A supplier of field kits equips search and inspection crews who walk to the site. Each crew member carries a small camera aircraft and flies it by remote and video goggles. Rigid drones do not fit the packs, and models that need tools get damaged during set-up. The supplier wants a cylindrical-bodied quadcopter with a camera. It must slide into the tube pocket of the existing backpack, propellers and battery included, and fly within a minute. It must also carry a small item, such as a beacon, to a person out of reach.

Kits hold five aircraft, and fifty kits are sold a year. Crews already own lithium chargers with standard XT60 and JST XH balance leads, a 2.4 GHz remote and 5.8 GHz goggles. The battery is changed in the field by hand.

The maker is a small precision workshop that assembles by hand. It will not pay for moulds or press tools, and its finest cutter is 1 mm.

| Need | Target or limit |
|---|---|
| Volume | 250 aircraft a year |
| Packed aircraft | pocket 80 mm across, 300 mm deep |
| Anything packed separately | within 180 × 180 × 100 mm |
| Span over turning propellers | 350 mm at most |
| Mass without payload | 900 g at most |
| Payload | 0.2 kg |
| Total thrust | at least 1.5 times the loaded weight |
| Hovering time | 15 min; 10 min with payload |
| Level speed | 45 km/h |
| Camera aim in flight | 15° below level to 50° above |
| Packed to ready | 60 s, no tools, hand forces up to 20 N |
| Surroundings | -10 to +50 °C, light rain |

The designer's answer:

## What the pocket and the payload ask

I plan for 800 g, or 1.0 kg with payload. Loaded weight is 9.8 N, so the rotors must give at least 14.7 N. For a hard landing I assume 10 g: 98 N on the legs, or 25 N a foot if all four share it.

At 45 km/h the air pressure is 94 Pa. On a body of 67 × 270 mm that is about 1.7 N of drag and a lean of 12°. The camera must tilt up by that much just to look level.

## Where four motors go in an 80 mm pocket

A bracket, motor, propeller and the screw heads on both sides stack 24.5 mm high.

| Layout | Result |
|---|---|
| Arms fold against the outside | 80 - 2 × 24.5 leaves a 31 mm core, too small for boards with a 30.5 mm hole square |
| Arms unplug | four loose arms and four power connectors to handle in the field |
| Arms fold down into slots | body 67 mm, arms and rotors inside the skin |

I choose the slots. With hinges 17 mm from the axis, the folded propeller's screw heads lie at 17 + 16.5 = 33.5 mm, flush with the skin. The rotors stand 104.5 mm out with 100 mm propellers, which makes 309 mm over the tips.

## Energy around the folded arms

Hovering takes 2.0 N a rotor: about 0.0153 N m at 21,000 rpm, or 135 W in all. At 70% efficiency that is 193 W, and the video transmitter and camera add 4.5 W, so 15 minutes uses 49 Wh.

A single block between the folded arms could be about 27 × 27 × 65 mm. At 0.4 Wh/cm³ it holds 19 Wh. Round cells use the quadrants between the arms instead. Four 18650 cells of 3 Ah give 43 Wh, which is too little. A fifth on the axis gives 18 V and 54 Wh, and hovering uses 91% of it.

The cells stand above the folded motors. Both sockets hang below the motors on a 17 mm stem, so the plug can be pulled with the arms open or folded.

## Rotors

| | Needed | Available |
|---|---|---|
| Torque, hovering with payload | 0.019 N m | 0.020 rated |
| Torque, full thrust of 4.1 N | 0.032 N m | 0.039 peak |
| Current, full thrust | 409 W ÷ 0.67 ÷ 18 V = 34 A | 36 A from the cells |

These are 1505 outrunners driving the propellers directly, each on two 2 × 5 mm ball bearings. Two propellers of each hand cancel the torques.

## Hinges that thrust closes

Thrust gives 4.1 N × 87.5 mm = 0.36 N m at the hinge. A pad on the root meets the hub 4 to 9 mm outside the pin, so the pin presses down with up to 94 N, 8 N of it from the arm's detent spring. The hub plate under the pins takes this. The weakest arm section is the root's spigot, 4.9 mm outside and 3.2 mm inside: 4.1 × 78.5 ÷ 9.45 mm³ = 34 MPa, low for 7075.

Landing pulls the other way. The arm's weight gives about 0.02 N m, so 10 g asks for 0.2. A sprung pin in a notch holds about 8 N × tan 30° × 8.2 mm = 0.038 N m. That steadies an arm but cannot lock it.

Four separate latches would mean four movements. One ring under the hub plate puts a finger beneath each open root, and a thumb slide turns it. At 9° the arms are free. At 15° the ring pushes folded arms out far enough to grip.

## Legs that leave in one piece

Fixed legs span 215 mm. Folding legs find only 2.2 mm between cells and tube, and outside they would need four more hinges and locks. So one collar carries all four legs and pushes on from below.

Four screw heads carry the aircraft, and four sprung tongues keep the collar on. Each tongue bends 0.7 mm at about 2 N. With 45° barbs and friction of 0.25, the four let go at 13 to 14 N, above the loaded weight.

## Aiming the camera and keeping rain off the boards

The camera turns in two plain bushes. Its unbalance is below 0.002 N m, against 0.027 rated at the servo. There is no room for the servo on the pivot line, so it sits behind and drives a 14 mm crank 1:1 through a pushrod. The horn has 80° of swing, and ends 0.3 mm from the pocket's back. The crank's angle on the cradle turns this into 17° down to 63° up: stopping at 60° would leave only 48° up at 45 km/h, 2° too little.

The window stays open, which avoids a curved pane before the lens. Behind it a closed pocket drains down past the boards. The speed controller, video transmitter and receiver are bought coated, and the workshop coats the flight controller, with its sockets and barometer masked; the camera itself stays exposed.

## Materials and processes without moulds

| Pieces | Material | Process | What it asks of the shape |
|---|---|---|---|
| Body tube | phenolic laminate | sawn, milled | stock tube, straight cuts |
| Hub | aluminium 6061-T6 | turned, milled | cuts from top and underside |
| Motor brackets | aluminium 6061-T6 | milled | square blank, straight socket |
| Hub plate, lock ring, arm roots | aluminium 7075-T6 | milled | open pockets, rounded inside corners |
| Dome, servo bracket, carrier, pack shells, cap liner, collar, lock slide | PA12 | sintered | no draft or supports; play at fits |
| Bottom cap | aluminium 5052-H32 | spun, bored | hemisphere; 1 mm notches |
| Board tray, camera cradle | aluminium 5052-H32 | laser-cut, cradle folded | flat blanks |
| Cell straps | copper, nickel-plated | laser-cut | flat |
| Lock pins; trunnions | acetal; stainless 303 | turned | round |
| Pushrod; lock springs | stainless 304; spring steel | bent; coiled | one wire size each |
| Flight controller | FR4 | four-layer board, coated | 30.5 mm hole square |

Arm tubes and leg rods are bought carbon fibre. Motors, propellers, servo, camera, speed controller, radio parts, cells and connectors are also bought.

## Wires through a folding arm

Three 1.1 mm leads bundle to 2.4 mm and pass a 2.6 mm bush in the spigot. They run under the hinge pin and up the hub's well to a plug beneath the board tray. Two 3 mm battery leads lie in ducts in the carrier, then loop loosely above the cap so that the plug can be drawn out.

## Building and servicing it

1. Bond the hub into the tube. Pass each finished arm in through its round opening and press its pin up into the hub.
2. Screw on the hub plate with its lock ring, then add the slide and carrier.
3. Insert the lock pins and springs. Fit the tray with its soldered boards, then the dome, which is screwed on from below.
4. Slide in the battery, push on the legs and fit the propellers. Plug in last, as a motor that starts can cut a hand, and turn on the cap.

To change the battery, the user turns off the cap, pulls the plug, opens the arms and pinches two tabs. The aircraft also travels unplugged; plugging in, once the arms and legs are in place, counts towards the 60 s.

Each aircraft is to come with a balance adapter, which isn't in the model yet and stays with the charger: six leads between two JST XH housings, as the pack and the crews' balance leads both end in pins. The workshop checks the order of its poles with a meter, since crossed poles could short a cell through the charger.

## Check against the brief

| Target | Verdict |
|---|---|
| 250 a year | no moulds or press tools; five a week by hand isn't shown until the hours per aircraft are worked out |
| Pocket | met: 71 mm of 80 over the slide's knob, 270 mm of 300 long |
| Separate items | met: legs 153 × 153 × 81 mm, within 180 × 180 × 100 |
| Span | met: 309 mm of 350 |
| Mass | met: 800 g of 900 |
| Payload 0.2 kg | missed for most items: the cup takes 0.2 kg only at about 4 g/cm³ or more; lifting it is to be tested; the recipient has to open the cap below the propellers: ask the buyer if that will do |
| Thrust | 16.4 N, 1.67 times loaded weight; held to 36 A at 15 V, about 15.1 N or 1.54 times; to be tested |
| Hovering time | 15 min, about 11 with payload, by calculation; to be tested, above all in the cold; if cells at -10 °C give under 91%, the pack must start warm |
| 45 km/h | to be tested |
| Camera aim | met when hovering, by calculation: 17° down to 63° up; not shown at 45 km/h: the 12° lean leaves 63 - 12 = 51° up, but counts only the body's drag; add that of arms, legs and rotors, and widen the horn's swing if the lean passes 13°; lean and view past the window's edge to be tested |
| 60 s, 20 N | to be tested; slide about 12 N at most, collar 13 to 14 N; a new XT60 plug can take more than 20 N, so its force must be measured and, if too high, the contacts run in |
| Temperature, rain | to be tested; the camera must first be coated or sealed, which the model lacks |
| Chargers | XT60 met; JST XH missed by the pack alone, whose six poles are pins, like those of leads for standard packs; the adapter, once drawn, is to join the two, and its fit and pole order are to be tested with the crews' leads before the first charge; ask whether the chargers take five cells |
| Remote, goggles | 2.4 and 5.8 GHz fitted; ask for the protocols of the crews' sets, which receiver and transmitter must match; range to be tested |

The weak points of this design:

- The leg socket's root is the weakest place. An estimated 30 N on one foot brings the nylon locally near yield, so a hard landing on one leg can break it: 98 N is three times as much. The root must be thickened.
- The payload cup holds about 50 cm³. A load of 0.2 kg must therefore be as dense as 4 g/cm³, and an ordinary beacon that fits will weigh less.
- The cap clears flat ground by only 0.5 mm. It touches on grass, and when the legs flex in a hard landing. The legs must be longer; their packing limit leaves 18 mm.
- Hovering with payload uses 95% of the motors' rated torque. The windings' temperature at +50 °C must be worked out before release.

Also still to be done, as the model below has none of it yet, and holding up its release: ask the buyer how large the items to be carried are, then size cup, cap and legs for them. At 1 g/cm³, 0.2 kg fills 200 cm³; the pocket's spare 30 mm would add only about 65.

design.py (build123d, millimetres) builds the pieces and their assembly, and ends with product, the parts list, where each made piece names the folder of its shop programs. Its other words: bodies: what moves as one, the first standing still; joins: how the copies of a body hold; joints: a tree, each at 0 in the pose drawn; after: joints that move first; holds_by: the pair that keeps a setting, or hand, or load; lifted: off the floor for this move; stops: copies that meet at the end of a range; loops: pins that close a linkage; followers: pushed along until they touch; springs: their two ends; cables: drawn only; order: each copy with the way it comes from, and how far; show: about six seconds of the product at work; comes_out: pulls right out; in_place: wound, tied or threaded where it sits; limbs: a latch, tab or flap that bends as part of its piece; yearly: how many are made in a year; spec: the ratings, loads, sizes and flows of such a product; turn: leaves its place by turning; drives: what moves each axis; tools: tool points with their payload; balances: it walks, flies, swims or balances. Part 1 of 3:

FILE: design.py
"""Backpack FPV quadcopter: a slotted tube with a camera dome, four folding arms and a push-on leg collar."""

import math
from collections import namedtuple

from build123d import *


# ---- Body. Names that end in _Z are heights above the floor.
HEIGHT = 270
BODY_R = 33.5
BORE_R = 32  # tube wall 1.5
TUBE_Z, BAND_Z, DOME_Z = 34, 195, 199
CROWN_Z = HEIGHT - BODY_R
SEAM, BAND_EDGE = 0.3, 0.6  # chamfer on each side of the dome's seam; round on the band's lower edge
HEADING = 225  # the camera looks out between two arms
QUARTERS = (0, 90, 180, 270)
DIAGONALS = (45, 135, 225, 315)

# ---- Arms. The hinge axis is the origin of the root and of the arm tube.
ARM_Z = 177
MOTOR_R = 104.5
HINGE_R = 17  # lays the folded motor in the slot's round opening
ARM_D, ARM_BORE, ARM_L = 6.5, 5, 67.5
ARM_SOCKET, SOCKET_EDGE = 6.6, 0.3  # bonded seat of the tube and its lead-in
STUB_D, STUB_BORE, STUB_L = 4.9, 3.2, 14  # the root's hollow spigot, bonded into the tube
STUB_LINING = (2.6, 3.15, 16.8)  # keeps the leads off both edges of the spigot's bore
PIN_D, PIN_L, PIN_HOLE = 3, 16, 3.03  # ISO 2338 hinge pin
WASHER = (2.96, 7, 0.5)  # tight on the pin, which the two keep centred in the root
ROOT_W, ROOT_NOSE, ROOT_UP, ROOT_DOWN = 8.5, 9, 6, 5
CAM_R, NOTCH_R = 5.8, 3  # the root's cam and its notches
NOTCH_OPEN, NOTCH_FOLDED = 0.6, 0.2  # depths; they steady an arm of 0.02 N m while the lock ring is free
CHANNEL_W, CHANNEL_FLOOR, CHANNEL_X = 4.2, 2.4, 4.5  # leads leave the spigot's bore and pass under the hinge pin
FOLD = 90  # with the collar off, the lock ring free and the blades turned along the arm

# ---- Slots in the tube
FOLDED_Z = ARM_Z - (MOTOR_R - HINGE_R)
SLOT_TOP_Z, SLOT_W = 181.2, 9.5
BLADE_SLOT_L, BLADE_SLOT_W = 104, 14.5
MOTOR_SLOT_D = 23.5
CATCH_Z, CATCH_W, CATCH_H, CATCH_CORNER = 74, 7, 3.6, 1.3  # flat-silled windows for the collar's tongues
STUD_Z, STUD_A, STUD_HEAD, STUD_L = 69, 67, (6, 1), 5  # four screws hold the carrier, and their heads stop the collar

# ---- Hub and hub plate
HUB_R, HUB_EDGE = BORE_R - 0.15, 0.5  # bond line in the tube's raw bore
HUB_Z = ARM_Z - PIN_D / 2
PLATE_Z, LIP_Z, LIP_R = ARM_Z - ROOT_DOWN, 169.5, 26  # the plate's underside, and its lips round the lock ring
STOP_Z = ARM_Z + ROOT_UP
FORK_W, FORK_R, FORK_CORNER, FORK_EDGE = 9.8, 30, 2.2, 0.5
MOUTH_W = 7.2
PIN_SEAT, PIN_SEAT_EDGE = (19.4, 2.98), 0.4  # length and width: a light press, so that each arm stays until the plate is on
WELL_D = 20  # way for the leads
SPIGOT_R, SPIGOT_H, RECESS_R = 31.3, 3, 30  # centres the dome and the tray
KEY_W = 4.4  # notch that clocks the dome
BAY_Z, BAY_CORNER = 185.5, 3.5  # room for the plugs and the leads' loops
GUIDE_Z, GUIDE_W, POST_R = 195, 8, 23.4  # four ribs guide the lock pins and, outside this radius, carry the tray
CROSS_W, OPENING_CORNER = 21.4, 3.2  # hub and plate are crosses, open between the arms
PLATE_WEB_R, PLATE_SLOT_R = 23, 7.5
PLATE_SCREW_R, PLATE_SCREW_A = 28.4, 16.5  # on both sides of each arm
TRAY_SCREW_R, TRAY_SCREW_A = 26.6, 11.5
DOME_SCREW_R, DOME_SCREW_A = 26, (-90, 0, 90)  # from the camera's heading; the servo goes in at the back
BLIND_M3 = (7, 8.5)  # depth of thread and of its hole
M2_CORE, M3_CORE, M4_CORE = 1.6, 2.5, 3.3
DOWEL_X, DOWEL_Y, DOWEL_D, DOWEL_L, DOWEL_IN = 22.5, 7.8, 2.5, 8, 4.8
DOWEL_DEEP, DOWEL_PRESS, DOWEL_CLEAR = DOWEL_IN + 1, DOWEL_D - 0.02, DOWEL_D + 0.1
M2_CLEAR, M3_CLEAR, M3_CLOSE = 2.2, 3.4, 3.2

# ---- Arm detents
LOCK_BORE, LOCK_D, LOCK_L, LOCK_EDGE = 6, 5.9, 10, 0.3
LOCK_HOLE, LOCK_FLOOR = 4.2, 2.8  # the spring stands inside the pin
LOCK_Z = ARM_Z + CAM_R + LOCK_D / 2 - NOTCH_OPEN  # middle of the nose
SPRING_Z = LOCK_Z + LOCK_FLOOR
SPRING_D, SPRING_WIRE, SPRING_COILS, SPRING_FREE = 4, 0.5, 9, 16  # 8 N as fitted
SPRING_L = round(DOME_Z - SPRING_Z, 2)

# ---- Arm lock: a ring under the hub plate, turned by a slide at the back of the tube
RING_FREE, RING_KICK = 9, 15  # turned from locked: the arms swing; folded arms are kicked 11 out at the motor
RING_T, RING_BORE, RING_PLAY, RING_CORNER = 2.4, 5, 0.08, 1.6
RING_Z = (LIP_Z + PLATE_Z - RING_T) / 2
RING_R, KICK_R = LIP_R - 0.15, 11.1
FINGER_LAND, FINGER_TIP = (23.55, 8), (24.15, 2.2)  # radius and angle; a finger lies under the open root, and wedges in outside the folded one
RAMP_DEEP, RAMP_A = 0.6, 30  # lead-in on each finger's tip: it lifts an open arm that sags in its notch
SPOKE_FROM, SPOKE_TO, SPOKE_BACK = 5.8, 15.2, 5.6  # from the arm's middle; from the next arm's, when kicking
LUG_A, LUG_W, LUG_FROM, LUG_TO, LUG_H = 32, 5, 26.2, 31.4, 5.7
LUG_M2 = (6.1, 7)  # depth of thread and of its hole, which run out over the ring's face
SLIDE_Z = RING_Z + LUG_H / 2
SLIDE_R, SLIDE_T, SLIDE_H, SLIDE_ARC = BODY_R + 0.2, 1.6, 8, 40
NECK_D, NECK_SLOT, KNOB_D, KNOB_R, KNOB_SEAT = 4.2, 4.6, 7, 37.5, 35.4
PLUNGER_R, PLUNGER_A, DETENT_D = 19.6, 42, 1.8  # its ball holds the ring locked or free against 6 N on the slide
# Standard ball plunger
PLUNGER_D = 4  # thread, M
PLUNGER_L = 9  # body length, without the nose
PLUNGER_NOSE = 2.5  # ball diameter
PLUNGER_S = 0.8  # stroke; the nose stands out as far
PLUNGER_SLOT = 0.6  # screwdriver slot's width; 0 with a hexagon socket
PLUNGER_HEX = 0  # hexagon socket across flats; 0 with a slot
PLUNGER_DEEP = 0.7  # depth of the slot or socket
BALL_Z = RING_Z + RING_T + math.sqrt(PLUNGER_NOSE**2 - DETENT_D**2) / 2
BALL_LIFT = round(PLATE_Z + PLUNGER_NOSE / 2 - BALL_Z, 2)

# ---- Motor bracket. Its origin is on the motor's axis, on its underside.
BRACKET_Z = 171
SEAT_D, SEAT_T, SEAT_HOLE, SEAT_BLEND = 14.5, 3, 4, 2.5
BLOCK_W, BLOCK_H, BLOCK_EDGE, BLOCK_RAMP = 8, 10.5, 2, 3
BLOCK_FROM, BLOCK_TO = -20, -10.2
CROSS_SCREW_X, CROSS_SCREW_L = -15.5, 2  # pegs the tube's upper wall and ends flush with its bore, clear of the leads
LINING = (4.5, 4.95, 4)  # keeps the leads off the bracket's edge
ARM_END = HINGE_R + ROOT_NOSE + ARM_L - MOTOR_R

# ---- Motor, a 1505 outrunner. Its origin is its mounting face.
MOTOR_Z = BRACKET_Z + SEAT_T
MOTOR_PCD = 9  # standard base: four M2 on a 9 circle
MOTOR_H, FOOT_T, FOOT_W, STEM_D, STEM_H = 13, 2.6, 3.4, 6.4, 8.8
BELL_D, BELL_FROM, BELL_TO, BELL_EDGE = 19.5, 3, 12.6, 1.3
BELL_BORE, BELL_ROOF, BELL_THREAD = 18, 10.8, 4.1
STATOR_D, STATOR_FROM, STATOR_H, TEETH, POLES = 15.4, 4.2, 5, 9, 12
BEARING, BEARING_AT = (2, 5, 2.3), (1.2, 6.5)  # two 682 ball bearings

# ---- Propeller, 100 across with a pitch of about 55
PROP_D, PROP_HUB_D, PROP_HUB_H = 100, 9.6, 4.5
PROP_BORE, PROP_SCREW_X = 1.5, 2.5  # standard T-mount: 1.5 shaft, two M2 5 apart
BLADE_EDGE = 0.25
BLADE = [  # radius, width, angle, thickness, height of the chord's middle
    (3, 7, 12, 1.6, 2.7), (8, 9.4, 16, 1.5, 2.9), (14, 11.8, 18, 1.3, 3), (21, 12.8, 17, 1.2, 3.1), (30, 12.2, 15, 1, 3.1),
    (38, 10.6, 13, 0.9, 3.2), (44, 8.6, 11, 0.7, 3.3), (48, 6.4, 10, 0.6, 3.4), (PROP_D / 2, 3.6, 10, 0.5, 3.4)]

# ---- Standard plugs: length, width, pitch, pin, poles, the plug's body, the socket's grip, solder cup
Plug = namedtuple("Plug", "length width pitch pin poles body grip cup")
XT60, MR30 = Plug(15.5, 8.1, 7.2, 3.5, 2, 15.5, 8, 4), Plug(12, 5.4, 3.5, 2, 3, 7.5, 5, 2)  # a standard XT60 has its minus at the chamfered end
XH, XH_PITCH, XH_POLES = (17.4, 5.8, 7), 2.5, 6  # standard JST XH balance socket
PLUG_BOND = 0.15

# ---- Board stack. The video transmitter lies on the tray, which takes its heat to the hub.
TRAY_R, TRAY_T = RECESS_R - 0.2, 2
TRAY_TOP_Z = DOME_Z + TRAY_T
STACK = 30.5  # standard pattern: four M3 on a 30.5 square
STANDOFF_D, STANDOFF_L = 4.2, 6
BOARD, BOARD_T, BOARD_HOLE = 38, 1.6, 3.2
BOARD_CORNER = (BOARD - STACK) / 2
VTX_W, SINK_W, PAD_T = 36, 22, 1.2  # the thermal pad is 1.5 thick when free
SHORT_SPACER_D, SHORT_SPACER_L = 6, 5
SPACER_D, SPACER_L, FC_HOLE = 4.2, 10, 4.5  # the screws clamp through the spacers; the flight controller floats on them
DAMPER_D, DAMPER_H = 7, (SPACER_L - BOARD_T) / 2  # 5 high when free
VTX_Z = DOME_Z + STANDOFF_L
ESC_Z = VTX_Z + BOARD_T + SHORT_SPACER_L
FC_Z = ESC_Z + BOARD_T + DAMPER_H
SOCKET_H = 2.9  # JST SH sockets
FC_SOCKETS = {"esc": (1, 0, 0), "servo": (-1, 0, -5), "video": (-1, 0, 5), "radio": (0, -1, 0)}  # edge's direction, and place along it
VTX_CAMERA_X, VTX_ANTENNA_X = 9, 4.5
ESC_PADS, ESC_PAD_R = (6.4, 8.7, 11), 17.6  # on top, three at each edge
SUPPLY_X, SUPPLY_Y, SUPPLY_D = 2.3, -20.3, 3  # the battery's leads come up through a tab, and are soldered from above
SUPPLY_SLOT, SUPPLY_SLEEVE_L = 4, 10  # each passes the tray in a sleeve
MOTOR_PLUG_R, MOTOR_PLUG_A = 26.3, 68
CAPACITOR_AT, CAPACITOR_D, CAPACITOR_L = (-7.7, -24.1), 8, 16
RECEIVER_Z, RECEIVER_W, RECEIVER_H = 232.5, 10, 3
ANTENNA_Y, ANTENNA_Z, ANTENNA_D, ANTENNA_L = 25, 229, 4, 22  # a half wave at 5.8 GHz
DIPOLE_Z, DIPOLE_L, DIPOLE_W, DIPOLE_T = 227, 60, 6, 0.4  # a half wave at 2.4 GHz

# ---- Dome and camera. x is the way the camera looks.
DOME_WALL = 2
WINDOW_L, WINDOW_W, WINDOW_RISE = 40, 19, 31
DOME_BLEND = 0.6  # round the window and the pivot holes
PIVOT_X, PIVOT_Z = 18, 244.5
PIVOT_HOLE = 5.8  # 5.5 and a bond line for the bush in a sintered hole
DOME_BOSS_D, DOME_BOSS_H, INSERT_D, INSERT_L = 7.4, 8.5, 4, 5
HOOD_X, HOOD_Y, HOOD_Z, HOOD_T, HOOD_GAP = 4.4, 15, 226.2, 1, 0.3  # the closed pocket behind the window, which keeps rain off the boards
DRAIN_R, DRAIN_A, DRAIN_D, DRAIN_BORE = 27.2, -17, 5, 3.2  # from the pocket's floor down through the tray
ROD_NOTCH, LEAD_NOTCH_Y = (3.7, 7.2, 233), 8  # in the pocket's back: width, height and middle for the pushrod; the camera's lead
TILT, TILT_DOWN, TILT_UP = 15, -17, 63  # as it stands, and its ends, from level; at 45 km/h the body leans 12
CAMERA_W, CAMERA_FRONT, CAMERA_BACK = 19, 3.5, -9  # standard micro camera: 19 wide, M2 side holes, M12 lens
LENS_D, LENS_FROM, LENS_TO, LENS_THREAD, GLASS_D = 15, 7.5, 14, 12, 9.6
CRADLE_T, CRADLE_BEND, CRADLE_HOLE, CRADLE_EAR, CRANK_EYE = 1, 1, 12.4, 5, 2.3
CRADLE_Y = CAMERA_W / 2 + CRADLE_T
BUSH_BORE, BUSH_D, BUSH_L, BUSH_FLANGE, BUSH_T = 4, 5.5, 4, 9.5, 0.75
BUSH_Y = CRADLE_Y + 0.3 + BUSH_T
TRUNNION_D, TRUNNION_L, TRUNNION_EDGE = 3.95, 4.4, 0.2

# ---- Tilt drive: horn, pushrod and crank form a parallelogram
CRANK_R, CRANK_A = 14, -123  # the angle keeps the horn off the pocket's back at full tilt
ROD_D, ROD_BEND, ROD_JOG, ROD_TAIL, ROD_HOLE = 1.2, 1.8, 1.6, 2.5, 1.4
ROD_Y = -(CRADLE_Y - CRADLE_T / 2)
SERVO_X = -6
SERVO_L, SERVO_W, SERVO_UP, SERVO_DOWN, SERVO_EARS, SERVO_PITCH = 20, 8.6, 5, 12, 28.6, 25
SERVO_MID = (SERVO_W - SERVO_L) / 2
HORN_MID, HORN_T, EAR_T = 10.4, 1.2, 1.2
SERVO_Y = ROD_Y + HORN_MID
MOUNT_L, MOUNT_H, MOUNT_T, MOUNT_FOOT = 29.6, 13.6, 8.5, 2
PILLARS, PILLAR_D = [(2, 16.2), (-10, 16.2)], 6  # from the servo's axis and ears
TAPPING_L, PILOT_D, TAPPING_CLEAR = 9.5, 1.7, 2.5  # 2.2 screws, with two diameters of full thread in the nylon
PILLAR_Z = PIVOT_Z - MOUNT_H / 2 + MOUNT_FOOT

# ---- Battery pack
CELL_D, CELL_L, CELL_AT, BUTTON_H = 18.4, 65, 14.55, 1.2  # standard 18650 cells, one in each quadrant and one on the axis
LOBE_AT = CELL_AT * math.sqrt(2)
PACK_Z, PACK_SPLIT_Z = 99.6, 111  # the floor's top, and the bonded seam
LINK_T, LINK_W, LINK_PAD = 0.3, 3.2, 7
LINK_KNEE, BRIDGE_KNEE, TERMINAL_L = (7.2, 5.2), (11, 6), 8
CELL_Z = PACK_Z + LINK_T
CELL_TOP_Z = CELL_Z + CELL_L
INSULATOR = (10, 17.5, 0.25)
FOAM_D, FOAM_T = 12, 1.1  # 1.6 thick when free: it takes up the cells' tolerance
PACK_LID_Z = CELL_TOP_Z + LINK_T + FOAM_T
PACK_WALL, PACK_FLOOR, PACK_EDGE = 0.8, 1, 1.5
LOBE_R = CELL_D / 2 + 0.2 + PACK_WALL  # takes the largest cell of the standard, 18.6
GROOVE_LOW, GROOVE_HIGH, GROOVE_CORNER = 10.5, 13.3, 1  # floor of the grooves at the folded brackets, and at the folded arms
GAP_AT = (8.4, 6.1)  # where leads pass between the cells
STEM_W, STEM_Z, STEM_FLARE_Z, STEM_BAR = 17, 80.3, 95.1, 6  # between the folded motors
SEAT_RIB = 3  # under the middle cell's seat, from wall to wall of the stem
SOCKET_Z, HOLDER, XT60_Y, XH_Y = 70, (19.7, 17.5), 3.55, -4.7  # both sockets face down, under the folded motors
RIB_W, RIB_H = 6, 2.2
LATCH_W, LATCH_R, LATCH_Z, LATCH_END_Z, LATCH_BARB_R, LATCH_RAMP = 9, 27.4, 70, 66, 31.6, 7
TAB_R, TAB_T, TAB_W, TAB_Z = 15, 4, 6, 44  # leaves 14 for a finger between tab and hoop

# ---- Carrier
CARRIER_R, HOOP_BORE, HOOP_Z, HOOP_TOP_Z = BORE_R - 0.2, 30.8, 30.5, 48
RAIL_R, RAIL_GAP, RAIL_TOP_Z = LOBE_R + 0.2, 20.5, 162  # a folded motor passes between two rails
TIP_W, TIP_HOOK, PACK_PLAY = 14, 0.9, 0.5  # the rails' tips hook over the pack's edge, and stop it this far past its latches
TIP_Z = 168  # warm rails grow, and stay clear of the lock ring's lug
FUNNEL_Z, FUNNEL_H, FUNNEL_FLARE = 44, 18, 5  # turns in a pack that is 13 degrees off, as far as the lugs admit
STUD_BOSS, STUD_INSERT_L = 7, 4
DUCT_R, DUCT_A, DUCT_W, DUCT_Z = 30.1, 20, 3.3, 74  # the battery's leads lie in both flanks of one rail

# ---- Bottom cap. It is pushed on and turned; its liner's ears then lie on the carrier's lugs.
CAP_WALL, CAP_DRAIN = 2, 3
CAP_SEAT_R, CAP_SEAT_H = CARRIER_R + 0.25, 4
CAP_TURN, CAP_LUG_R, CAP_LUG_ARC, CAP_LUG_H, CAP_LUG_EDGE = 40, 28, 30, 3.2, 1.5
LINER_R, LINER_T, LINER_FLOOR_Z, LINER_BOND = CAP_LUG_R - 0.3, 1.4, 9, 0.05
EAR_R, EAR_H, EAR_FROM, EAR_TO, EAR_PLAY = HOOP_BORE - 0.3, 2.5, -19, 11, 0.2
CLICK_A, CLICK_W, CLICK_L, CLICK_SLIT, CLICK_R, CLICK_DEEP = 17.2, 4, 9.5, 0.6, 1.2, 0.5  # four sprung fingers hold it shut with 0.25 N m
STRAP_W, STRAP_T, STRAP_X, STRAP_SLOT = 15, 1, 11, 2.5  # ties the payload down
NOTCHES, NOTCH_A, NOTCH_DEEP = 7, -126, 2.5
NOTCH_W = 1  # the finest end mill

# ---- Collar and legs
COLLAR_Z, COLLAR_H, COLLAR_R, COLLAR_EDGE = 61, 20, 36.5, 1.4
COLLAR_BORE_R = BODY_R + 0.25
COLLAR_OFF = 85  # travel until it is clear of the cap
LEG_A, LEG_Z = 45, 71  # from upright; height of the leg's axis at the collar's outside
LEG_SOCKET_D, LEG_SOCKET_L, LEG_TAPER, LEG_TIP_D, LEG_BLEND = 10.2, 44.5, 8, 6.6, 1.5
LEG_D, LEG_L, LEG_HOLE = 3.5, 80, 3.8
LEG_FROM = LEG_Z / math.cos(math.radians(LEG_A)) - LEG_D / 2 * math.tan(math.radians(LEG_A)) - LEG_L
TONGUE_W, TONGUE_T, TONGUE_Z, TONGUE_BEND = 5, 1.2, 62.5, 4.5
TONGUE_GAP, TONGUE_ROOM = 0.55, 1.3  # round a tongue, and behind its tip
BARB_R, BARB_LAND = BODY_R - 0.7, 0.6  # sloped 45 degrees all round; the four let go at 13 N
BARB_H = BARB_LAND + 2 * (COLLAR_BORE_R - BARB_R)
BARB_Z = CATCH_Z - CATCH_H / 2 + 0.1 + BODY_R - BARB_R + BARB_LAND / 2
VEE_R, VEE_W, VEE_SEAT = 34.85, 17, 6.4  # four vees in the bore turn the collar onto the screws' heads

ON = (Align.CENTER, Align.CENTER, Align.MIN)
UNDER = (Align.CENTER, Align.CENTER, Align.MAX)
OUT = (Align.MIN, Align.CENTER, Align.MIN)


def polar(radius, angle):
    return radius * math.cos(math.radians(angle)), radius * math.sin(math.radians(angle))


def around(radius, angle):
    """Four places, a quarter turn apart."""
    return [polar(radius, angle + quarter) for quarter in QUARTERS]


def sector(inner, outer, start, end):
    """Part of a ring, between two angles."""
    with BuildSketch() as part:
        with BuildLine():
            CenterArc((0, 0), inner, start, end - start)
            CenterArc((0, 0), outer, start, end - start)
            for angle in (start, end):
                Line(polar(inner, angle), polar(outer, angle))
        make_face()
    return part.sketch


def between_radii(shapes, inner, outer):
    """The vertices that lie in a ring about the z axis."""
    return shapes.filter_by(lambda vertex: inner < math.hypot(vertex.X, vertex.Y) < outer)


# ---- Hole patterns
PLATE_SCREWS = around(PLATE_SCREW_R, PLATE_SCREW_A) + around(PLATE_SCREW_R, -PLATE_SCREW_A)
DOME_SCREWS, TRAY_SCREWS = [polar(DOME_SCREW_R, HEADING + angle) for angle in DOME_SCREW_A], around(TRAY_SCREW_R, TRAY_SCREW_A)
STACK_SCREWS = around(STACK / math.sqrt(2), HEADING + DIAGONALS[0])
MOTOR_SCREWS = around(MOTOR_PCD / 2, DIAGONALS[0])
DOWELS = [(DOWEL_X, DOWEL_Y), (-DOWEL_X, -DOWEL_Y)]
PLUNGER_AT = polar(PLUNGER_R, PLUNGER_A)
DETENTS = [polar(PLUNGER_R, PLUNGER_A - LUG_A - turn) for turn in (0, RING_FREE)]  # in the lock ring, whose lug lies along x
CELLS = [*around(LOBE_AT, DIAGONALS[0]), (0, 0)]


# ======== Body


def slot_outline():
    """The shape of a folded arm with its motor and propeller; y runs up from the tube's lower end."""
    with BuildSketch() as slot:
        with Locations((0, FOLDED_Z - TUBE_Z)):
            SlotOverall(BLADE_SLOT_L, BLADE_SLOT_W, rotation=90)
            Circle(MOTOR_SLOT_D / 2)
        with Locations((0, (FOLDED_Z + SLOT_TOP_Z) / 2 - TUBE_Z)):
            SlotOverall(SLOT_TOP_Z - FOLDED_Z, SLOT_W, rotation=90)
    return slot.sketch


def catch_outline():
    with BuildSketch() as catch:
        with Locations((0, CATCH_Z - TUBE_Z)):
            RectangleRounded(CATCH_W, CATCH_H, CATCH_CORNER)
    return catch.sketch


def neck_slot_outline():
    """Seen along the first diagonal; its ends stop the lock slide."""
    half = math.degrees(math.asin(NECK_D / 2 / BODY_R))
    start, end = (polar(BODY_R, LUG_A + turn - DIAGONALS[0])[1] for turn in (-half, RING_KICK + half))
    with BuildSketch() as slot:
        with Locations(((start + end) / 2, SLIDE_Z - TUBE_Z)):
            SlotOverall(end - start, NECK_SLOT)
    return slot.sketch


def make_body_tube():
    with BuildPart() as tube:
        with BuildSketch():
            Circle(BODY_R)
            Circle(BORE_R, mode=Mode.SUBTRACT)
        extrude(amount=BAND_Z - TUBE_Z)
        for side in (Plane.XZ, Plane.YZ):
            extrude(side * slot_outline(), amount=2 * BODY_R, both=True, mode=Mode.SUBTRACT)
        for angle in DIAGONALS:
            extrude(Plane.YZ.rotated((0, 0, angle)) * catch_outline(), amount=2 * BODY_R, mode=Mode.SUBTRACT)
        extrude(Plane.YZ.rotated((0, 0, DIAGONALS[0])) * neck_slot_outline(), amount=2 * BODY_R, mode=Mode.SUBTRACT)
        with Locations((0, 0, STUD_Z - TUBE_Z)), PolarLocations(BORE_R, 4, STUD_A):
            Cylinder(M3_CLOSE / 2, 8, rotation=(0, 90, 0), mode=Mode.SUBTRACT)
    return tube.part


def fork_outline(inner=0.0):
    """Room for one arm's root, from the given radius out to the narrow mouth at the rim."""
    with BuildSketch() as fork:
        with Locations(((inner + FORK_R) / 2, 0)):
            RectangleRounded(FORK_R - inner, FORK_W, FORK_CORNER)
        with Locations((HUB_R, 0)):
            Rectangle(12, MOUTH_W)
    return fork.sketch


def pin_seat_outline(more=0.0):
    with BuildSketch() as seat:
        with Locations((HINGE_R, 0)):
            SlotOverall(*[size + 2 * more for size in PIN_SEAT], rotation=90)
    return seat.sketch


def fork_mouth_outline(more=0.0):
    """The part of a fork that the hinge washers enter."""
    with BuildSketch() as mouth:
        with Locations((HINGE_R, 0)):
            SlotOverall(FORK_W + WASHER[1] + 2 * more, FORK_W + 2 * more)
    return mouth.sketch


def bay_outline():
    """The hub's hollow; a rib runs from each lock pin past a tray screw to the wall."""
    x, y = TRAY_SCREWS[0]
    with BuildSketch() as bay:
        Circle(RECESS_R)
        with PolarLocations(HINGE_R, 4):
            SlotCenterPoint((x - HINGE_R, y), (0, 0), GUIDE_W, mode=Mode.SUBTRACT)
        fillet(between_radii(bay.vertices(), RECESS_R - 0.1, BODY_R), BAY_CORNER)
    return bay.sketch


def opening_outline():
    """Between two arms: the way for the dome's screws, the battery's leads, air and water."""
    with BuildSketch() as opening:
        Circle(RECESS_R)
        with Locations((CROSS_W / 2, CROSS_W / 2)):
            Rectangle(BODY_R, BODY_R, align=Align.MIN, mode=Mode.INTERSECT)
        fillet(opening.vertices(), OPENING_CORNER)
    return opening.sketch


def make_hub():
    """Carries the four hinges; its flange is the narrow band under the dome."""
    band, deck, guide = BAND_Z - HUB_Z, DOME_Z - HUB_Z, GUIDE_Z - HUB_Z
    with BuildPart() as hub:
        with BuildSketch(Plane.XZ) as section:
            Polygon((WELL_D / 2, 0), (HUB_R - HUB_EDGE, 0), (HUB_R, HUB_EDGE), (HUB_R, band), (BODY_R, band), (BODY_R, deck - SEAM), (BODY_R - SEAM, deck),
                    (SPIGOT_R, deck), (SPIGOT_R, deck + SPIGOT_H - HUB_EDGE), (SPIGOT_R - HUB_EDGE, deck + SPIGOT_H), (RECESS_R, deck + SPIGOT_H),
                    (RECESS_R, deck), (POST_R, deck), (POST_R, guide), (WELL_D / 2, guide), align=None)
            fillet(section.vertices().group_by(Axis.X)[-1].sort_by(Axis.Y)[0], BAND_EDGE)
        revolve(axis=Axis.Z)
        extrude(Plane.XY.offset(BAY_Z - HUB_Z) * bay_outline(), amount=DOME_Z - BAY_Z, mode=Mode.SUBTRACT)
        for outline, depth, taper in ((opening_outline(), BAY_Z - HUB_Z, 0), (fork_outline(), STOP_Z - HUB_Z, 0), (pin_seat_outline(), PIN_D, 0),
                                      (fork_mouth_outline(FORK_EDGE), 2 * FORK_EDGE, 45), (pin_seat_outline(PIN_SEAT_EDGE), 2 * PIN_SEAT_EDGE, 45)):
            with BuildSketch():
                with PolarLocations(0, 4):
                    add(outline)
            extrude(amount=depth, taper=taper, mode=Mode.SUBTRACT)
        with PolarLocations(HINGE_R, 4):
            Hole(LOCK_BORE / 2)
        thread, hole = BLIND_M3
        with Locations(*PLATE_SCREWS):
            Cylinder(3 / 2, thread, align=ON, mode=Mode.SUBTRACT)  # M3 for the hub plate
            Cylinder(M3_CORE / 2, hole, align=ON, mode=Mode.SUBTRACT)
        with Locations((0, 0, deck)), Locations(*TRAY_SCREWS):
            Cylinder(3 / 2, thread, align=UNDER, mode=Mode.SUBTRACT)  # M3 for the tray
            Cylinder(M3_CORE / 2, hole, align=UNDER, mode=Mode.SUBTRACT)
        with Locations(*DOWELS):
            Cylinder(DOWEL_PRESS / 2, DOWEL_DEEP, align=ON, mode=Mode.SUBTRACT)
        with Locations(Location((0, 0, deck), HEADING + 180)), Locations((SPIGOT_R, 0)):
            Box(6, KEY_W, SPIGOT_H, align=ON, mode=Mode.SUBTRACT)
    return hub.part


def plate_outline(forked=True):
    with BuildSketch() as plan:
        for angle in QUARTERS[:2]:
            Rectangle(2 * BODY_R, CROSS_W, rotation=angle)
        Rectangle(2 * PLATE_WEB_R, 2 * PLATE_WEB_R, rotation=DIAGONALS[0])
        fillet(between_radii(plan.vertices(), 0, LIP_R), OPENING_CORNER)
        Circle(HUB_R, mode=Mode.INTERSECT)
        if forked:
            with PolarLocations(0, 4):
                add(fork_outline(PLATE_SLOT_R), mode=Mode.SUBTRACT)
    return plan.sketch


def make_hub_plate():
    """Shuts the hinge pins in and carries the lock ring; its bright lips show in the slots, under the arms."""
    thick, boss = HUB_Z - LIP_Z, (RING_BORE - RING_PLAY) / 2
    with BuildPart() as plate:
        with BuildSketch(Plane.XZ):
            Polygon((0, 0), (boss, 0), (boss, PLATE_Z - LIP_Z), (LIP_R, PLATE_Z - LIP_Z), (LIP_R, 0), (BODY_R, 0), (BODY_R, thick - HUB_EDGE - BODY_R + HUB_R),
                    (HUB_R - HUB_EDGE, thick), (0, thick), align=None)
        revolve(axis=Axis.Z)
        extrude(plate_outline(), amount=thick, mode=Mode.INTERSECT)
        Hole(3 / 2)  # M3 for the lock ring
        with Locations(PLUNGER_AT):
            Hole(PLUNGER_D / 2)  # M4
        with Locations(*PLATE_SCREWS):
            Hole(M3_CLOSE / 2)
        with Locations(*DOWELS):
            Hole(DOWEL_CLEAR / 2)
    return plate.part


def finger_outline():
    """A spoke beside the arm, and the finger that reaches across it."""
    (land_r, land_a), (_, tip_a) = FINGER_LAND, FINGER_TIP
    land, rim = (math.sqrt(land_r**2 - SPOKE_FROM**2), SPOKE_FROM), (math.sqrt(RING_R**2 - SPOKE_TO**2), SPOKE_TO)
    cos, sin = polar(1, RING_KICK)
    with BuildSketch() as finger:
        with BuildLine():
            Polyline(rim, *[((SPOKE_BACK + y * sin) / cos, y) for y in (SPOKE_TO, SPOKE_FROM)], land)
            RadiusArc(land, polar(land_r, land_a), land_r)
            Polyline(polar(land_r, land_a), polar(*FINGER_TIP), polar(RING_R, tip_a))
            RadiusArc(polar(RING_R, tip_a), rim, -RING_R)
        make_face()
    return finger.sketch


def ring_outline():
    """A square, whose sides kick the folded roots out, with four fingers and a lug."""
    with BuildSketch() as ring:
        Rectangle(2 * KICK_R, 2 * KICK_R, rotation=-LUG_A)
        with PolarLocations(0, 4, -LUG_A):
            add(finger_outline())
        with Locations((PLUNGER_R, 0)):
            Rectangle(LUG_TO - PLUNGER_R, LUG_W, align=(Align.MIN, Align.CENTER))
        face = ring.face()
        fillet(ring.vertices().filter_by(lambda at: sum(face.is_inside(Vector(at) + polar(0.1, turn)) for turn in range(1, 360, 10)) > 19), RING_CORNER)  # the inside corners
    return ring.sketch


def make_lock_ring():
    with BuildPart() as ring:
        extrude(ring_outline(), amount=LUG_H)
        with Locations((LUG_FROM, 0, RING_T)):
            Box(2 * BODY_R, 2 * BODY_R, LUG_H, align=(Align.MAX, Align.CENTER, Align.MIN), mode=Mode.SUBTRACT)
        for quarter in QUARTERS:
            with BuildSketch(Plane.YZ.rotated((0, 0, quarter + FINGER_TIP[1] - LUG_A)).offset(RING_R)):
                Polygon((0, RING_T - RAMP_DEEP), (RAMP_DEEP / math.tan(math.radians(RAMP_A)), RING_T), (0, RING_T), align=None)
            extrude(amount=FINGER_LAND[0] - RING_R, mode=Mode.SUBTRACT)
        Hole(RING_BORE / 2)
        with Locations(*DETENTS):
            Hole(DETENT_D / 2)
        with Locations(Plane((LUG_TO, 0, LUG_H / 2), z_dir=(1, 0, 0))):
            Hole(2 / 2, LUG_M2[0])  # M2
            Hole(M2_CORE / 2, LUG_M2[1])
    return ring.part


def make_lock_slide():
    """A thumb pad that covers its slot; its origin is on the body's axis."""
    with BuildPart() as slide:
        with BuildSketch(Plane.XZ.rotated((0, 0, -SLIDE_ARC / 2))):
            with Locations((SLIDE_R + SLIDE_T / 2, 0)):
                Rectangle(SLIDE_T, SLIDE_H)
        revolve(axis=Axis.Z, revolution_arc=SLIDE_ARC)
        with Locations(Plane.YZ.offset(KNOB_R)):
            Cylinder(KNOB_D / 2, KNOB_R - SLIDE_R - SLIDE_T / 2, align=UNDER)
            Cylinder(NECK_D / 2, KNOB_R - LUG_TO, align=UNDER)
            CounterBoreHole(M2_CLEAR / 2, NECK_D / 2, KNOB_R - KNOB_SEAT)
    return slide.part


def make_lock_pin():
    """Its origin is the middle of its round nose."""
    with BuildPart() as pin:
        Cylinder(LOCK_D / 2, LOCK_L, align=ON)
        chamfer(pin.edges().sort_by(Axis.Z)[-1], LOCK_EDGE)
        Sphere(LOCK_D / 2, arc_size2=0, align=None)
        with Locations((0, 0, LOCK_L)):
            Hole(LOCK_HOLE / 2, LOCK_L - LOCK_FLOOR)
    return pin.part


def make_lock_spring():
    with BuildPart() as spring:
        Cylinder(SPRING_D / 2, SPRING_L, align=ON)
        Hole(SPRING_D / 2 - SPRING_WIRE)
    return spring.part


def make_bottom_cap():
    """Its origin is the middle of its rim."""
    with BuildPart() as cap:
        with BuildSketch(Plane.XZ):
            Circle(BODY_R)
            Circle(BODY_R - CAP_WALL, mode=Mode.SUBTRACT)
            with Locations((CAP_DRAIN / 2, 0)):
                Rectangle(BODY_R, BODY_R, align=(Align.MIN, Align.MAX), mode=Mode.INTERSECT)
            Rectangle(CAP_SEAT_R, CAP_SEAT_H, align=(Align.MIN, Align.MAX), mode=Mode.SUBTRACT)
        revolve(axis=Axis.Z)
        with PolarLocations(BODY_R - 1, NOTCHES, NOTCH_A):
            Box(5, NOTCH_W, NOTCH_DEEP, align=UNDER, mode=Mode.SUBTRACT)
    return cap.part


def make_cap_liner():
    """The payload's cup, with the bayonet's ears. Its origin is the cap's."""
    ball, floor, low = BODY_R - CAP_WALL - LINER_BOND, LINER_FLOOR_Z - TUBE_Z, HOOP_Z - TUBE_Z
    ear = low + CAP_LUG_H + EAR_PLAY
    top, middle = ear + EAR_H, LINER_R - LINER_T / 2
    with BuildPart() as liner:
        for inset, mode in ((0, Mode.ADD), (LINER_T, Mode.SUBTRACT)):
            with BuildSketch(Plane.XZ):
                Circle(ball - inset)
                with Locations((0, floor + inset)):
                    Rectangle(LINER_R - inset, top - floor, align=Align.MIN, mode=Mode.INTERSECT)
            revolve(axis=Axis.Z, mode=mode)
        for start, end, height in ((EAR_FROM, EAR_TO, EAR_H), (EAR_FROM, -CAP_LUG_ARC / 2 - 0.2, top - low)):  # an ear, and the post that stops it
            with BuildSketch(Plane.XY.offset(top)):
                with PolarLocations(0, 4):
                    add(sector(middle, EAR_R, start, end))
            extrude(amount=-height)
        with Locations((0, 0, ear)), PolarLocations(LINER_R + 0.1, 4, EAR_TO):
            Box(EAR_R, 4, 0.9, rotation=(20, 0, 0), align=(Align.MIN, Align.CENTER, Align.CENTER), mode=Mode.SUBTRACT)  # leads the ear onto its lug
        with Locations((0, 0, low + CAP_LUG_H / 2 - CLICK_L)), PolarLocations(middle, 4, CLICK_A), GridLocations(0, CLICK_W + CLICK_SLIT, 1, 2):
            Box(2 * LINER_T, CLICK_SLIT, BODY_R, align=ON, mode=Mode.SUBTRACT)
        with Locations((0, 0, low)), PolarLocations(CAP_LUG_R + CLICK_DEEP - CLICK_R, 4, CLICK_A):
            Cylinder(CLICK_R, CAP_LUG_H, align=ON)
        with Locations((0, 0, floor)), GridLocations(2 * STRAP_X, 0, 2, 1):
            Box(STRAP_SLOT, STRAP_W + 1, LINER_T, align=ON, mode=Mode.SUBTRACT)
    return liner.part


def make_payload_strap():
    with BuildPart() as strap:
        with BuildSketch(Plane.XZ):
            RectangleRounded(2 * STRAP_X + STRAP_T, LINER_T + 2 * STRAP_T, STRAP_T + 0.5)
            RectangleRounded(2 * STRAP_X - STRAP_T, LINER_T, 0.5, mode=Mode.SUBTRACT)
        extrude(amount=STRAP_W / 2, both=True)
    return strap.part


# ======== Arms


def root_outline(notched=True, nose=ROOT_NOSE):
    """The root from the side: a cam with two notches, a pad that stops it open and a heel that stops it folded."""
    pad, heel, lip = 4, -2.5, 78
    with BuildSketch() as side:
        with BuildLine():
            Polyline((-CAM_R, 0), (-ROOT_UP, heel), (-ROOT_UP, -ROOT_DOWN), (nose, -ROOT_DOWN), (nose, ROOT_UP), (pad, ROOT_UP), polar(CAM_R, lip))
            CenterArc((0, 0), CAM_R, lip, 180 - lip)
        make_face()
        if notched:
            with Locations((0, CAM_R + NOTCH_R - NOTCH_OPEN), (NOTCH_FOLDED - CAM_R - NOTCH_R, 0)):
                Circle(NOTCH_R, mode=Mode.SUBTRACT)
    return side.sketch


def channel_outline():
    """Open to the root's tail; it ends under the spigot's bore."""
    with BuildSketch() as channel:
        SlotCenterPoint((-CHANNEL_W / 2, 0), (CHANNEL_X, 0), CHANNEL_W)
    return channel.sketch


def make_arm_root():
    with BuildPart() as root:
        extrude(Plane.XZ * root_outline(), amount=ROOT_W / 2, both=True)
        with Locations(Plane.YZ.offset(ROOT_NOSE)):
            Cylinder(STUB_D / 2, STUB_L, align=ON)
        chamfer(root.edges().sort_by(Axis.X)[-1], SOCKET_EDGE)
        with Locations(Plane.YZ.offset(CHANNEL_X)):
            Cylinder(STUB_BORE / 2, ROOT_NOSE + STUB_L, align=ON, mode=Mode.SUBTRACT)
        with Locations(Plane.XZ):
            Hole(PIN_HOLE / 2)
        extrude(Plane.XY.offset(-CHANNEL_FLOOR) * channel_outline(), amount=-ROOT_DOWN, mode=Mode.SUBTRACT)
        with Locations((CHANNEL_X, 0, STUB_BORE / 2 + 0.1)):
            Cylinder(CHANNEL_W / 2, 2 * ROOT_DOWN, align=UNDER, mode=Mode.SUBTRACT)
    return root.part


def make_arm_tube():
    """Stock tube, ordered cut to length and with the cross screw's hole in one wall."""
    with BuildPart() as arm:
        with BuildSketch(Plane.YZ.offset(ROOT_NOSE)):
            Circle(ARM_D / 2)
            Circle(ARM_BORE / 2, mode=Mode.SUBTRACT)
        extrude(amount=ARM_L)
        with Locations((MOTOR_R + CROSS_SCREW_X - HINGE_R, 0)):
            Cylinder(M2_CLEAR / 2, ARM_D, align=ON, mode=Mode.SUBTRACT)
    return arm.part


def bracket_outline():
    with BuildSketch() as plan:
        Circle(SEAT_D / 2)
        Rectangle(-BLOCK_FROM, BLOCK_W, align=(Align.MAX, Align.CENTER))
        fillet(plan.vertices().filter_by_position(Axis.X, BLOCK_TO, -1), SEAT_BLEND)
    return plan.sketch


def make_motor_bracket():
    axis = ARM_Z - BRACKET_Z
    with BuildPart() as bracket:
        extrude(bracket_outline(), amount=BLOCK_H)
        with BuildSketch(Plane.XZ):
            with Locations((BLOCK_TO, SEAT_T)):
                RectangleRounded(30, 20, BLOCK_RAMP, align=Align.MIN)
        extrude(amount=SEAT_D, both=True, mode=Mode.SUBTRACT)
        fillet(bracket.edges().group_by(Axis.Z)[-1].filter_by(Axis.X), BLOCK_EDGE)
        with Locations(Plane((BLOCK_FROM, 0, axis), z_dir=(-1, 0, 0))):
            CounterSinkHole(ARM_SOCKET / 2, ARM_SOCKET / 2 + SOCKET_EDGE, ARM_END - BLOCK_FROM, 90)
            Hole(ARM_BORE / 2)
        Hole(SEAT_HOLE / 2)
        with Locations(*MOTOR_SCREWS):
            Hole(M2_CLEAR / 2)
        with Locations((CROSS_SCREW_X, 0, axis)):
            Cylinder(2 / 2, BLOCK_H, align=ON, mode=Mode.SUBTRACT)  # M2 in the upper wall
    return bracket.part


def make_motor_base():
    with BuildPart() as base:
        with BuildSketch():
            Circle(MOTOR_PCD / 2)
            for angle in DIAGONALS[:2]:
                SlotCenterToCenter(MOTOR_PCD, FOOT_W, rotation=angle)
        extrude(amount=FOOT_T)
        Cylinder(STEM_D / 2, STEM_H, align=ON)
        Hole(BEARING[1] / 2)
        with Locations(*MOTOR_SCREWS):
            Hole(2 / 2)
    return base.part


def stator_outline():
    with BuildSketch() as lamination:
        Circle(STATOR_D / 2)
        Circle(STATOR_D / 2 - 0.6, mode=Mode.SUBTRACT)
        with PolarLocations(STATOR_D / 2, TEETH, 180 / TEETH):
            Rectangle(2, 1.2, mode=Mode.SUBTRACT)
        with PolarLocations(STATOR_D / 2 - 2.3, TEETH):
            Rectangle(4, 1.2)
        Circle(STEM_D / 2 + 0.8)
        Circle(STEM_D / 2, mode=Mode.SUBTRACT)
    return lamination.sketch


def make_motor_stator():
    with BuildPart() as stator:
        extrude(Plane.XY.offset(STATOR_FROM) * stator_outline(), amount=STATOR_H)
    return stator.part


def make_motor_winding():
    """Nine coils, joined by their cross-over turns under the stack."""
    with BuildPart() as winding:
        with Locations((0, 0, STATOR_FROM + STATOR_H / 2)), PolarLocations(5.55, TEETH):
            Box(2.6, 2.9, STATOR_H + 2)
            Box(2.6, 1.2, STATOR_H, mode=Mode.SUBTRACT)
        with BuildSketch(Plane.XY.offset(STATOR_FROM - 1.2)):
            Circle(5.4)
            Circle(4.7, mode=Mode.SUBTRACT)
        extrude(amount=0.7)
    return winding.part


def make_motor_bearing():
    bore, outside, width = BEARING
    with BuildPart() as bearing:
        Cylinder(outside / 2, width, align=ON)
        Hole(bore / 2 + 0.02)
    return bearing.part


def make_motor_bell():
    """Steel flux ring, aluminium top and shaft, with the head that keeps it in the bearings."""
    with BuildPart() as bell:
        with Locations((0, 0, BELL_FROM)):
            Cylinder(BELL_D / 2, BELL_TO - BELL_FROM, align=ON)
        fillet(bell.edges().sort_by(Axis.Z)[-1], BELL_EDGE)
        chamfer(bell.edges().sort_by(Axis.Z)[0], 0.3)
        Cylinder(BELL_BORE / 2, BELL_ROOF, align=ON, mode=Mode.SUBTRACT)
        with Locations((0, 0, STEM_H + 0.1)):
            Cylinder(3.1, MOTOR_H - STEM_H - 0.1, align=ON)
        with Locations((0, 0, STATOR_FROM + STATOR_H + 0.2)):
            Cylinder(4, MOTOR_H - STATOR_FROM - STATOR_H - 0.2, align=ON)
        with Locations((0, 0, BEARING_AT[0] - 0.7)):
            Cylinder(1.6, 0.6, align=ON)
            Cylinder(BEARING[0] / 2, STEM_H, align=ON)
        with Locations((0, 0, MOTOR_H)):
            Cylinder(PROP_BORE / 2, PROP_HUB_H - 0.5, align=ON)
            with GridLocations(2 * PROP_SCREW_X, 0, 2, 1):
                Hole(2 / 2, BELL_THREAD)
    return bell.part


def make_motor_magnets():
    """Twelve magnets in their bed of resin."""
    with BuildPart() as magnets:
        with BuildSketch(Plane.XY.offset(STATOR_FROM - 0.2)):
            Circle(BELL_BORE / 2)
            Circle(STATOR_D / 2 + 0.2, mode=Mode.SUBTRACT)
            with PolarLocations(BELL_BORE / 2 - 1.2, POLES):
                Rectangle(2, 0.8, mode=Mode.SUBTRACT)
        extrude(amount=STATOR_H + 0.4)
    return magnets.part


def make_propeller_ccw():
    with BuildPart() as propeller:
        for radius, width, angle, thick, height in BLADE:
            rise, land = width / 2 * math.tan(math.radians(angle)), BLADE_EDGE / 2
            with BuildSketch(Plane.YZ.offset(radius)):
                with BuildLine():
                    lead, trail = (width / 2, height + rise + land), (-width / 2, height - rise + land)
                    Polyline(trail, (-width / 2, height - rise - land), (width / 2, height + rise - land), lead)
                    ThreePointArc(lead, (0, height + thick - land), trail)
                make_face()
        blade = loft()
        add(blade.rotate(Axis.Z, 180))
        Cylinder(PROP_HUB_D / 2, PROP_HUB_H, align=ON)
        Hole((PROP_BORE + 0.1) / 2)
        with GridLocations(2 * PROP_SCREW_X, 0, 2, 1):
            Hole(M2_CLEAR / 2)
    return propeller.part


def make_propeller_cw():
    with BuildPart() as propeller:
        add(mirror(make_propeller_ccw(), Plane.XZ, mode=Mode.PRIVATE))
    return propeller.part


# ======== Boards


def plug_outline(plug, play=0.0):
    """A plug's section, with its two keying chamfers; with play, a seat round it or a nose within it."""
    with BuildSketch() as section:
        Rectangle(plug.width, plug.length)
        chamfer(section.vertices().group_by(Axis.Y)[0], plug.width / 4)
        if play:
            offset(amount=play)
    return section.sketch


def make_plug(plug):
    """Its origin is its open end."""
    with BuildPart() as male:
        extrude(plug_outline(plug), amount=plug.body)
        extrude(plug_outline(plug, -0.7), amount=plug.grip, mode=Mode.SUBTRACT)
        with Locations((0, 0, 1)), GridLocations(0, plug.pitch, 1, plug.poles):
            Cylinder(plug.pin / 2, plug.body + plug.cup - 1, align=ON)
    return male.part


def make_socket(plug):
    """Its origin is the shoulder that the plug meets; its contacts grip the plug's split pins."""
    with BuildPart() as female:
        extrude(plug_outline(plug), amount=-plug.grip)
        extrude(plug_outline(plug, -0.75), amount=plug.grip - 0.3)
        with GridLocations(0, plug.pitch, 1, plug.poles):
            Cylinder(plug.pin / 2 - 0.02, plug.grip, align=ON, mode=Mode.SUBTRACT)
            Cylinder(plug.pin / 2, plug.grip + plug.cup, align=UNDER)
    return female.part


def tray_outline():
    """With a notch for each motor's socket and one for the dome's drain, and the slot for the battery's leads."""
    with BuildSketch() as tray:
        Circle(TRAY_R)
        with PolarLocations(MOTOR_PLUG_R - MR30.width / 2 - PLUG_BOND, 4, MOTOR_PLUG_A):
            Rectangle(BODY_R, MR30.length + 2 * PLUG_BOND, align=(Align.MIN, Align.CENTER), mode=Mode.SUBTRACT)
        SlotCenterPoint(polar(BODY_R, HEADING + DRAIN_A), polar(DRAIN_R, HEADING + DRAIN_A), DRAIN_D + 0.8, mode=Mode.SUBTRACT)
        with Locations(Location((0, 0), HEADING)), Locations((0, SUPPLY_Y)):
            SlotCenterToCenter(2 * SUPPLY_X, SUPPLY_SLOT, mode=Mode.SUBTRACT)
    return tray.sketch


def make_board_tray():
    """Carries the stack, the motors' sockets and the dome, and is the upper seat of the four lock springs."""
    with BuildPart() as tray:
        extrude(tray_outline(), amount=TRAY_T)
        with Locations(*DOME_SCREWS, *TRAY_SCREWS):
            Hole(M3_CLEAR / 2)
        with Locations(*STACK_SCREWS):
            Hole(STANDOFF_D / 2)
    return tray.part


def board_outline(hole=BOARD_HOLE, side=BOARD):
    with BuildSketch() as board:
        RectangleRounded(side, side, (side - STACK) / 2)
        with GridLocations(STACK, STACK, 2, 2):
            Circle(hole / 2, mode=Mode.SUBTRACT)
    return board.sketch


def make_flight_controller():
    with BuildPart() as board:
        extrude(board_outline(FC_HOLE), amount=BOARD_T)
    return board.part

def make_speed_controller():
    with BuildPart() as esc:
        with BuildSketch():
            add(board_outline())
            with Locations((0, SUPPLY_Y + 2)):
                RectangleRounded(2 * SUPPLY_X + 4, 7.4, 2)
        extrude(amount=BOARD_T)
        with Locations((0, SUPPLY_Y)), GridLocations(2 * SUPPLY_X, 0, 2, 1):
            Hole(0.9)
        with Locations((0, 0, BOARD_T)):
            for row in (-13.6, -9.6, 9.6, 13.6):
                with Locations((0, row)), GridLocations(3.7, 0, 6, 1):
                    Box(3.2, 3.2, 1, align=ON)  # six transistors for each motor
            with GridLocations(11, 7, 2, 2):
                Box(5, 5, 0.9, align=ON)  # a driver for each motor
            with Locations((BOARD / 2 - 2.2, 0)):
                Box(4.4, 10, SOCKET_H, align=ON)
            with PolarLocations(ESC_PAD_R, 4), Locations(*[(0, y) for y in ESC_PADS]):
                Box(2.6, 1.8, 0.2, align=ON)
    return esc.part


def make_video_transmitter():
    with BuildPart() as vtx:
        extrude(board_outline(side=VTX_W), amount=BOARD_T)
        Box(SINK_W, SINK_W, VTX_Z - TRAY_TOP_Z - PAD_T, align=UNDER)  # flat heat spreader
        with Locations((0, 0, BOARD_T)):
            with Locations((2.2 - VTX_W / 2, FC_SOCKETS["video"][2])):
                Box(4.4, 6, SOCKET_H, align=ON)
            with Locations((VTX_CAMERA_X, VTX_W / 2 - 1.5)):
                Box(5, 3, 1.5, align=ON)  # camera socket
            with Locations((VTX_ANTENNA_X, VTX_W / 2 - 1.5)):
                Cylinder(1.2, 1.5, align=ON)  # U.FL antenna socket
    return vtx.part


def make_thermal_pad():
    with BuildPart() as pad:
        Box(SINK_W, SINK_W, PAD_T, align=ON)
    return pad.part


def make_receiver():
    with BuildPart() as receiver:
        Box(RECEIVER_W, RECEIVER_W, RECEIVER_H - 1, align=ON)
        Box(6, 6, RECEIVER_H, align=ON)
    return receiver.part


def make_capacitor():
    with BuildPart() as capacitor:
        Cylinder(CAPACITOR_D / 2, CAPACITOR_L, align=ON)
        fillet(capacitor.edges().filter_by(GeomType.CIRCLE), 0.5)
    return capacitor.part


def make_video_antenna():
    with BuildPart() as antenna:
        Cylinder(ANTENNA_D / 2, ANTENNA_L, align=ON)
        chamfer(antenna.edges().filter_by(GeomType.CIRCLE), 0.5)
    return antenna.part


def make_radio_antenna():
    """A flexible dipole, bent to the dome's wall; its origin is on the body's axis."""
    wall = BODY_R - DOME_WALL
    half = math.degrees(DIPOLE_L / 2 / wall)
    with BuildPart() as antenna:
        extrude(sector(wall - DIPOLE_T, wall, 180 - half, 180 + half), amount=DIPOLE_W)
    return antenna.part


# ======== Dome and camera


def make_dome():
    """Its origin is the middle of its round top."""
    inner, middle, rim, floor = BODY_R - DOME_WALL, BODY_R - DOME_WALL / 2, DOME_Z - CROWN_Z, HOOD_Z - CROWN_Z
    pivot = (PIVOT_X, PIVOT_Z - CROWN_Z)
    with BuildPart() as dome:
        # what stands inside, cut back to the middle of the wall
        for side in (-1, 1):
            with BuildSketch(Plane.XZ.offset(side * BUSH_Y)):
                with Locations(pivot):
                    Circle(BUSH_FLANGE / 2)
            extrude(amount=side * BODY_R)
        with Locations((HOOD_X, 0, floor)), GridLocations(0, 2 * HOOD_Y - HOOD_T, 1, 2):
            Box(BODY_R, HOOD_T, 2 * BODY_R, align=OUT)
        with Locations((0, 0, PILLAR_Z - CROWN_Z)), Locations(*[(SERVO_X + x, SERVO_Y + y) for x, y in PILLARS]):
            Cylinder(PILLAR_D / 2, BODY_R, align=ON)
            Cylinder(PILOT_D / 2, TAPPING_L - MOUNT_FOOT + 1, align=ON, mode=Mode.SUBTRACT)
        with Locations((0, ANTENNA_Y, 2)):
            Cylinder(ANTENNA_D / 2 + 1.4, BODY_R, align=ON)
            Cylinder(ANTENNA_D / 2 + 0.1, ANTENNA_Z + ANTENNA_L - CROWN_Z - 2, align=ON, mode=Mode.SUBTRACT)
        with BuildSketch(Plane.XZ):
            with BuildLine():
                Polyline((0, middle), (0, rim), (middle, rim), (middle, 0))
                CenterArc((0, 0), middle, 0, 90)
            make_face()
        revolve(axis=Axis.Z, mode=Mode.INTERSECT)
        # the shell
        with BuildSketch(Plane.XZ):
            with BuildLine():
                Polyline((inner, 0), (inner, rim + 0.5), (inner + 0.5, rim), (BODY_R - SEAM, rim), (BODY_R, rim + SEAM), (BODY_R, 0))
                CenterArc((0, 0), BODY_R, 0, 90)
                Line((0, BODY_R), (0, inner))
                CenterArc((0, 0), inner, 0, 90)
            make_face()
        revolve(axis=Axis.Z)
        # window and pivot holes, blended into the outside
        with BuildSketch(Plane((0, 0, 0), x_dir=(0, 1, 0), z_dir=(math.cos(math.radians(WINDOW_RISE)), 0, math.sin(math.radians(WINDOW_RISE))))):
            SlotOverall(WINDOW_L, WINDOW_W, rotation=90)
        extrude(amount=BODY_R + 1, mode=Mode.SUBTRACT)
        with Locations(Plane.XZ), Locations(pivot):
            Hole(PIVOT_HOLE / 2)
        outside = dome.edges().filter_by(lambda e: all((e @ t).length > BODY_R - 0.01 and (e @ t).X > 1 and (e @ t).Z > floor / 2 for t in (0, 0.5, 1)))
        fillet(outside.filter_by(lambda e: abs((e @ 0.5).Y) > 0.01 or e.geom_type != GeomType.LINE and (e @ 0.5).Z < 0), DOME_BLEND)
        # the pocket's floor, with a kerb at the back and the drain at the front
        with BuildSketch(Plane.XY.offset(floor)):
            Circle(middle)
            with Locations((HOOD_X, 0)):
                Rectangle(BODY_R, 2 * HOOD_Y, align=(Align.MIN, Align.CENTER), mode=Mode.INTERSECT)
        extrude(amount=HOOD_T)
        with Locations((HOOD_X, 0, floor)):
            Box(HOOD_T, 2 * HOOD_Y, 2 * HOOD_T, align=OUT)
        with Locations((*polar(DRAIN_R, DRAIN_A), floor + HOOD_T)):
            Cylinder(DRAIN_D / 2, floor + HOOD_T - rim + 1, align=UNDER)
            Cylinder(DRAIN_BORE / 2, BODY_R, align=UNDER, mode=Mode.SUBTRACT)
        # three bosses for inserts, each tied to the wall above the hub's spigot, and the key
        for angle in DOME_SCREW_A:
            with Locations(Location((*polar(DOME_SCREW_R, angle), TRAY_TOP_Z - CROWN_Z), angle)):
                Cylinder(DOME_BOSS_D / 2, DOME_BOSS_H, align=ON)
                with Locations((0, 0, DOME_BOSS_H)):
                    Box(inner + 0.5 - DOME_SCREW_R, DOME_BOSS_D - 2, DOME_BOSS_H + TRAY_T - SPIGOT_H - 0.3, align=(Align.MIN, Align.CENTER, Align.MAX))
                Cylinder(INSERT_D / 2, INSERT_L + 2, align=ON, mode=Mode.SUBTRACT)
        with Locations((-inner - 0.5, 0, rim + 0.6)):
            Box(inner + 0.2 - RECESS_R, KEY_W - 0.4, 6, align=OUT)
    return dome.part


def make_camera():
    """Its origin is on the tilt axis."""
    with BuildPart() as camera:
        with Locations((CAMERA_BACK, 0, -CAMERA_W / 2)):
            Box(CAMERA_FRONT - CAMERA_BACK, CAMERA_W, CAMERA_W, align=OUT)
        fillet(camera.edges().filter_by(Axis.Z), CRADLE_BEND + 0.2)
        with Locations(Plane.YZ.offset(CAMERA_FRONT)):
            Hole(LENS_THREAD / 2, 6)
        for side in (-1, 1):
            with Locations(Plane((0, side * CAMERA_W / 2, 0), z_dir=(0, side, 0))):
                Hole(2 / 2, 3.2)
    return camera.part


def make_lens():
    with BuildPart() as lens:
        with BuildSketch():
            Polygon((-1.5, 0), (LENS_TO - 1, 0), (LENS_TO - 1, GLASS_D / 2), (LENS_TO - 0.4, GLASS_D / 2), (LENS_TO, GLASS_D / 2 - 0.4), (LENS_TO, LENS_D / 2 - 0.4),
                    (LENS_TO - 0.4, LENS_D / 2), (LENS_FROM + 1.5, LENS_D / 2), (LENS_FROM, LENS_THREAD / 2), (-1.5, LENS_THREAD / 2), align=None)
        revolve(axis=Axis.X)
    return lens.part


def make_lens_glass():
    with BuildPart() as glass:
        with BuildSketch():
            with BuildLine():
                Polyline((LENS_TO + 0.6, 0), (LENS_TO - 1, 0), (LENS_TO - 1, GLASS_D / 2), (LENS_TO - 0.4, GLASS_D / 2))
                TangentArc((LENS_TO + 0.6, 0), (LENS_TO - 0.4, GLASS_D / 2), tangent=(0, 1))
            make_face()
        revolve(axis=Axis.X)
    return glass.part


def cheek_outline(crank):
    """One side of the cradle, behind the bend; the right one carries the crank."""
    bend = CAMERA_FRONT - CRADLE_BEND
    with BuildSketch() as cheek:
        with Locations((bend, 0)):
            Rectangle(bend + CRADLE_EAR, CAMERA_W, align=(Align.MAX, Align.CENTER))
        corners = cheek.vertices().group_by(Axis.X)[0].sort_by(Axis.Y)
        fillet(corners[1:] if crank else corners, 3)
        if crank:
            SlotCenterPoint(polar(CRANK_R / 2, CRANK_A), polar(CRANK_R, CRANK_A), 2 * CRANK_EYE)
            with Locations(polar(CRANK_R, CRANK_A)):
                Circle(ROD_HOLE / 2, mode=Mode.SUBTRACT)
    return cheek.sketch
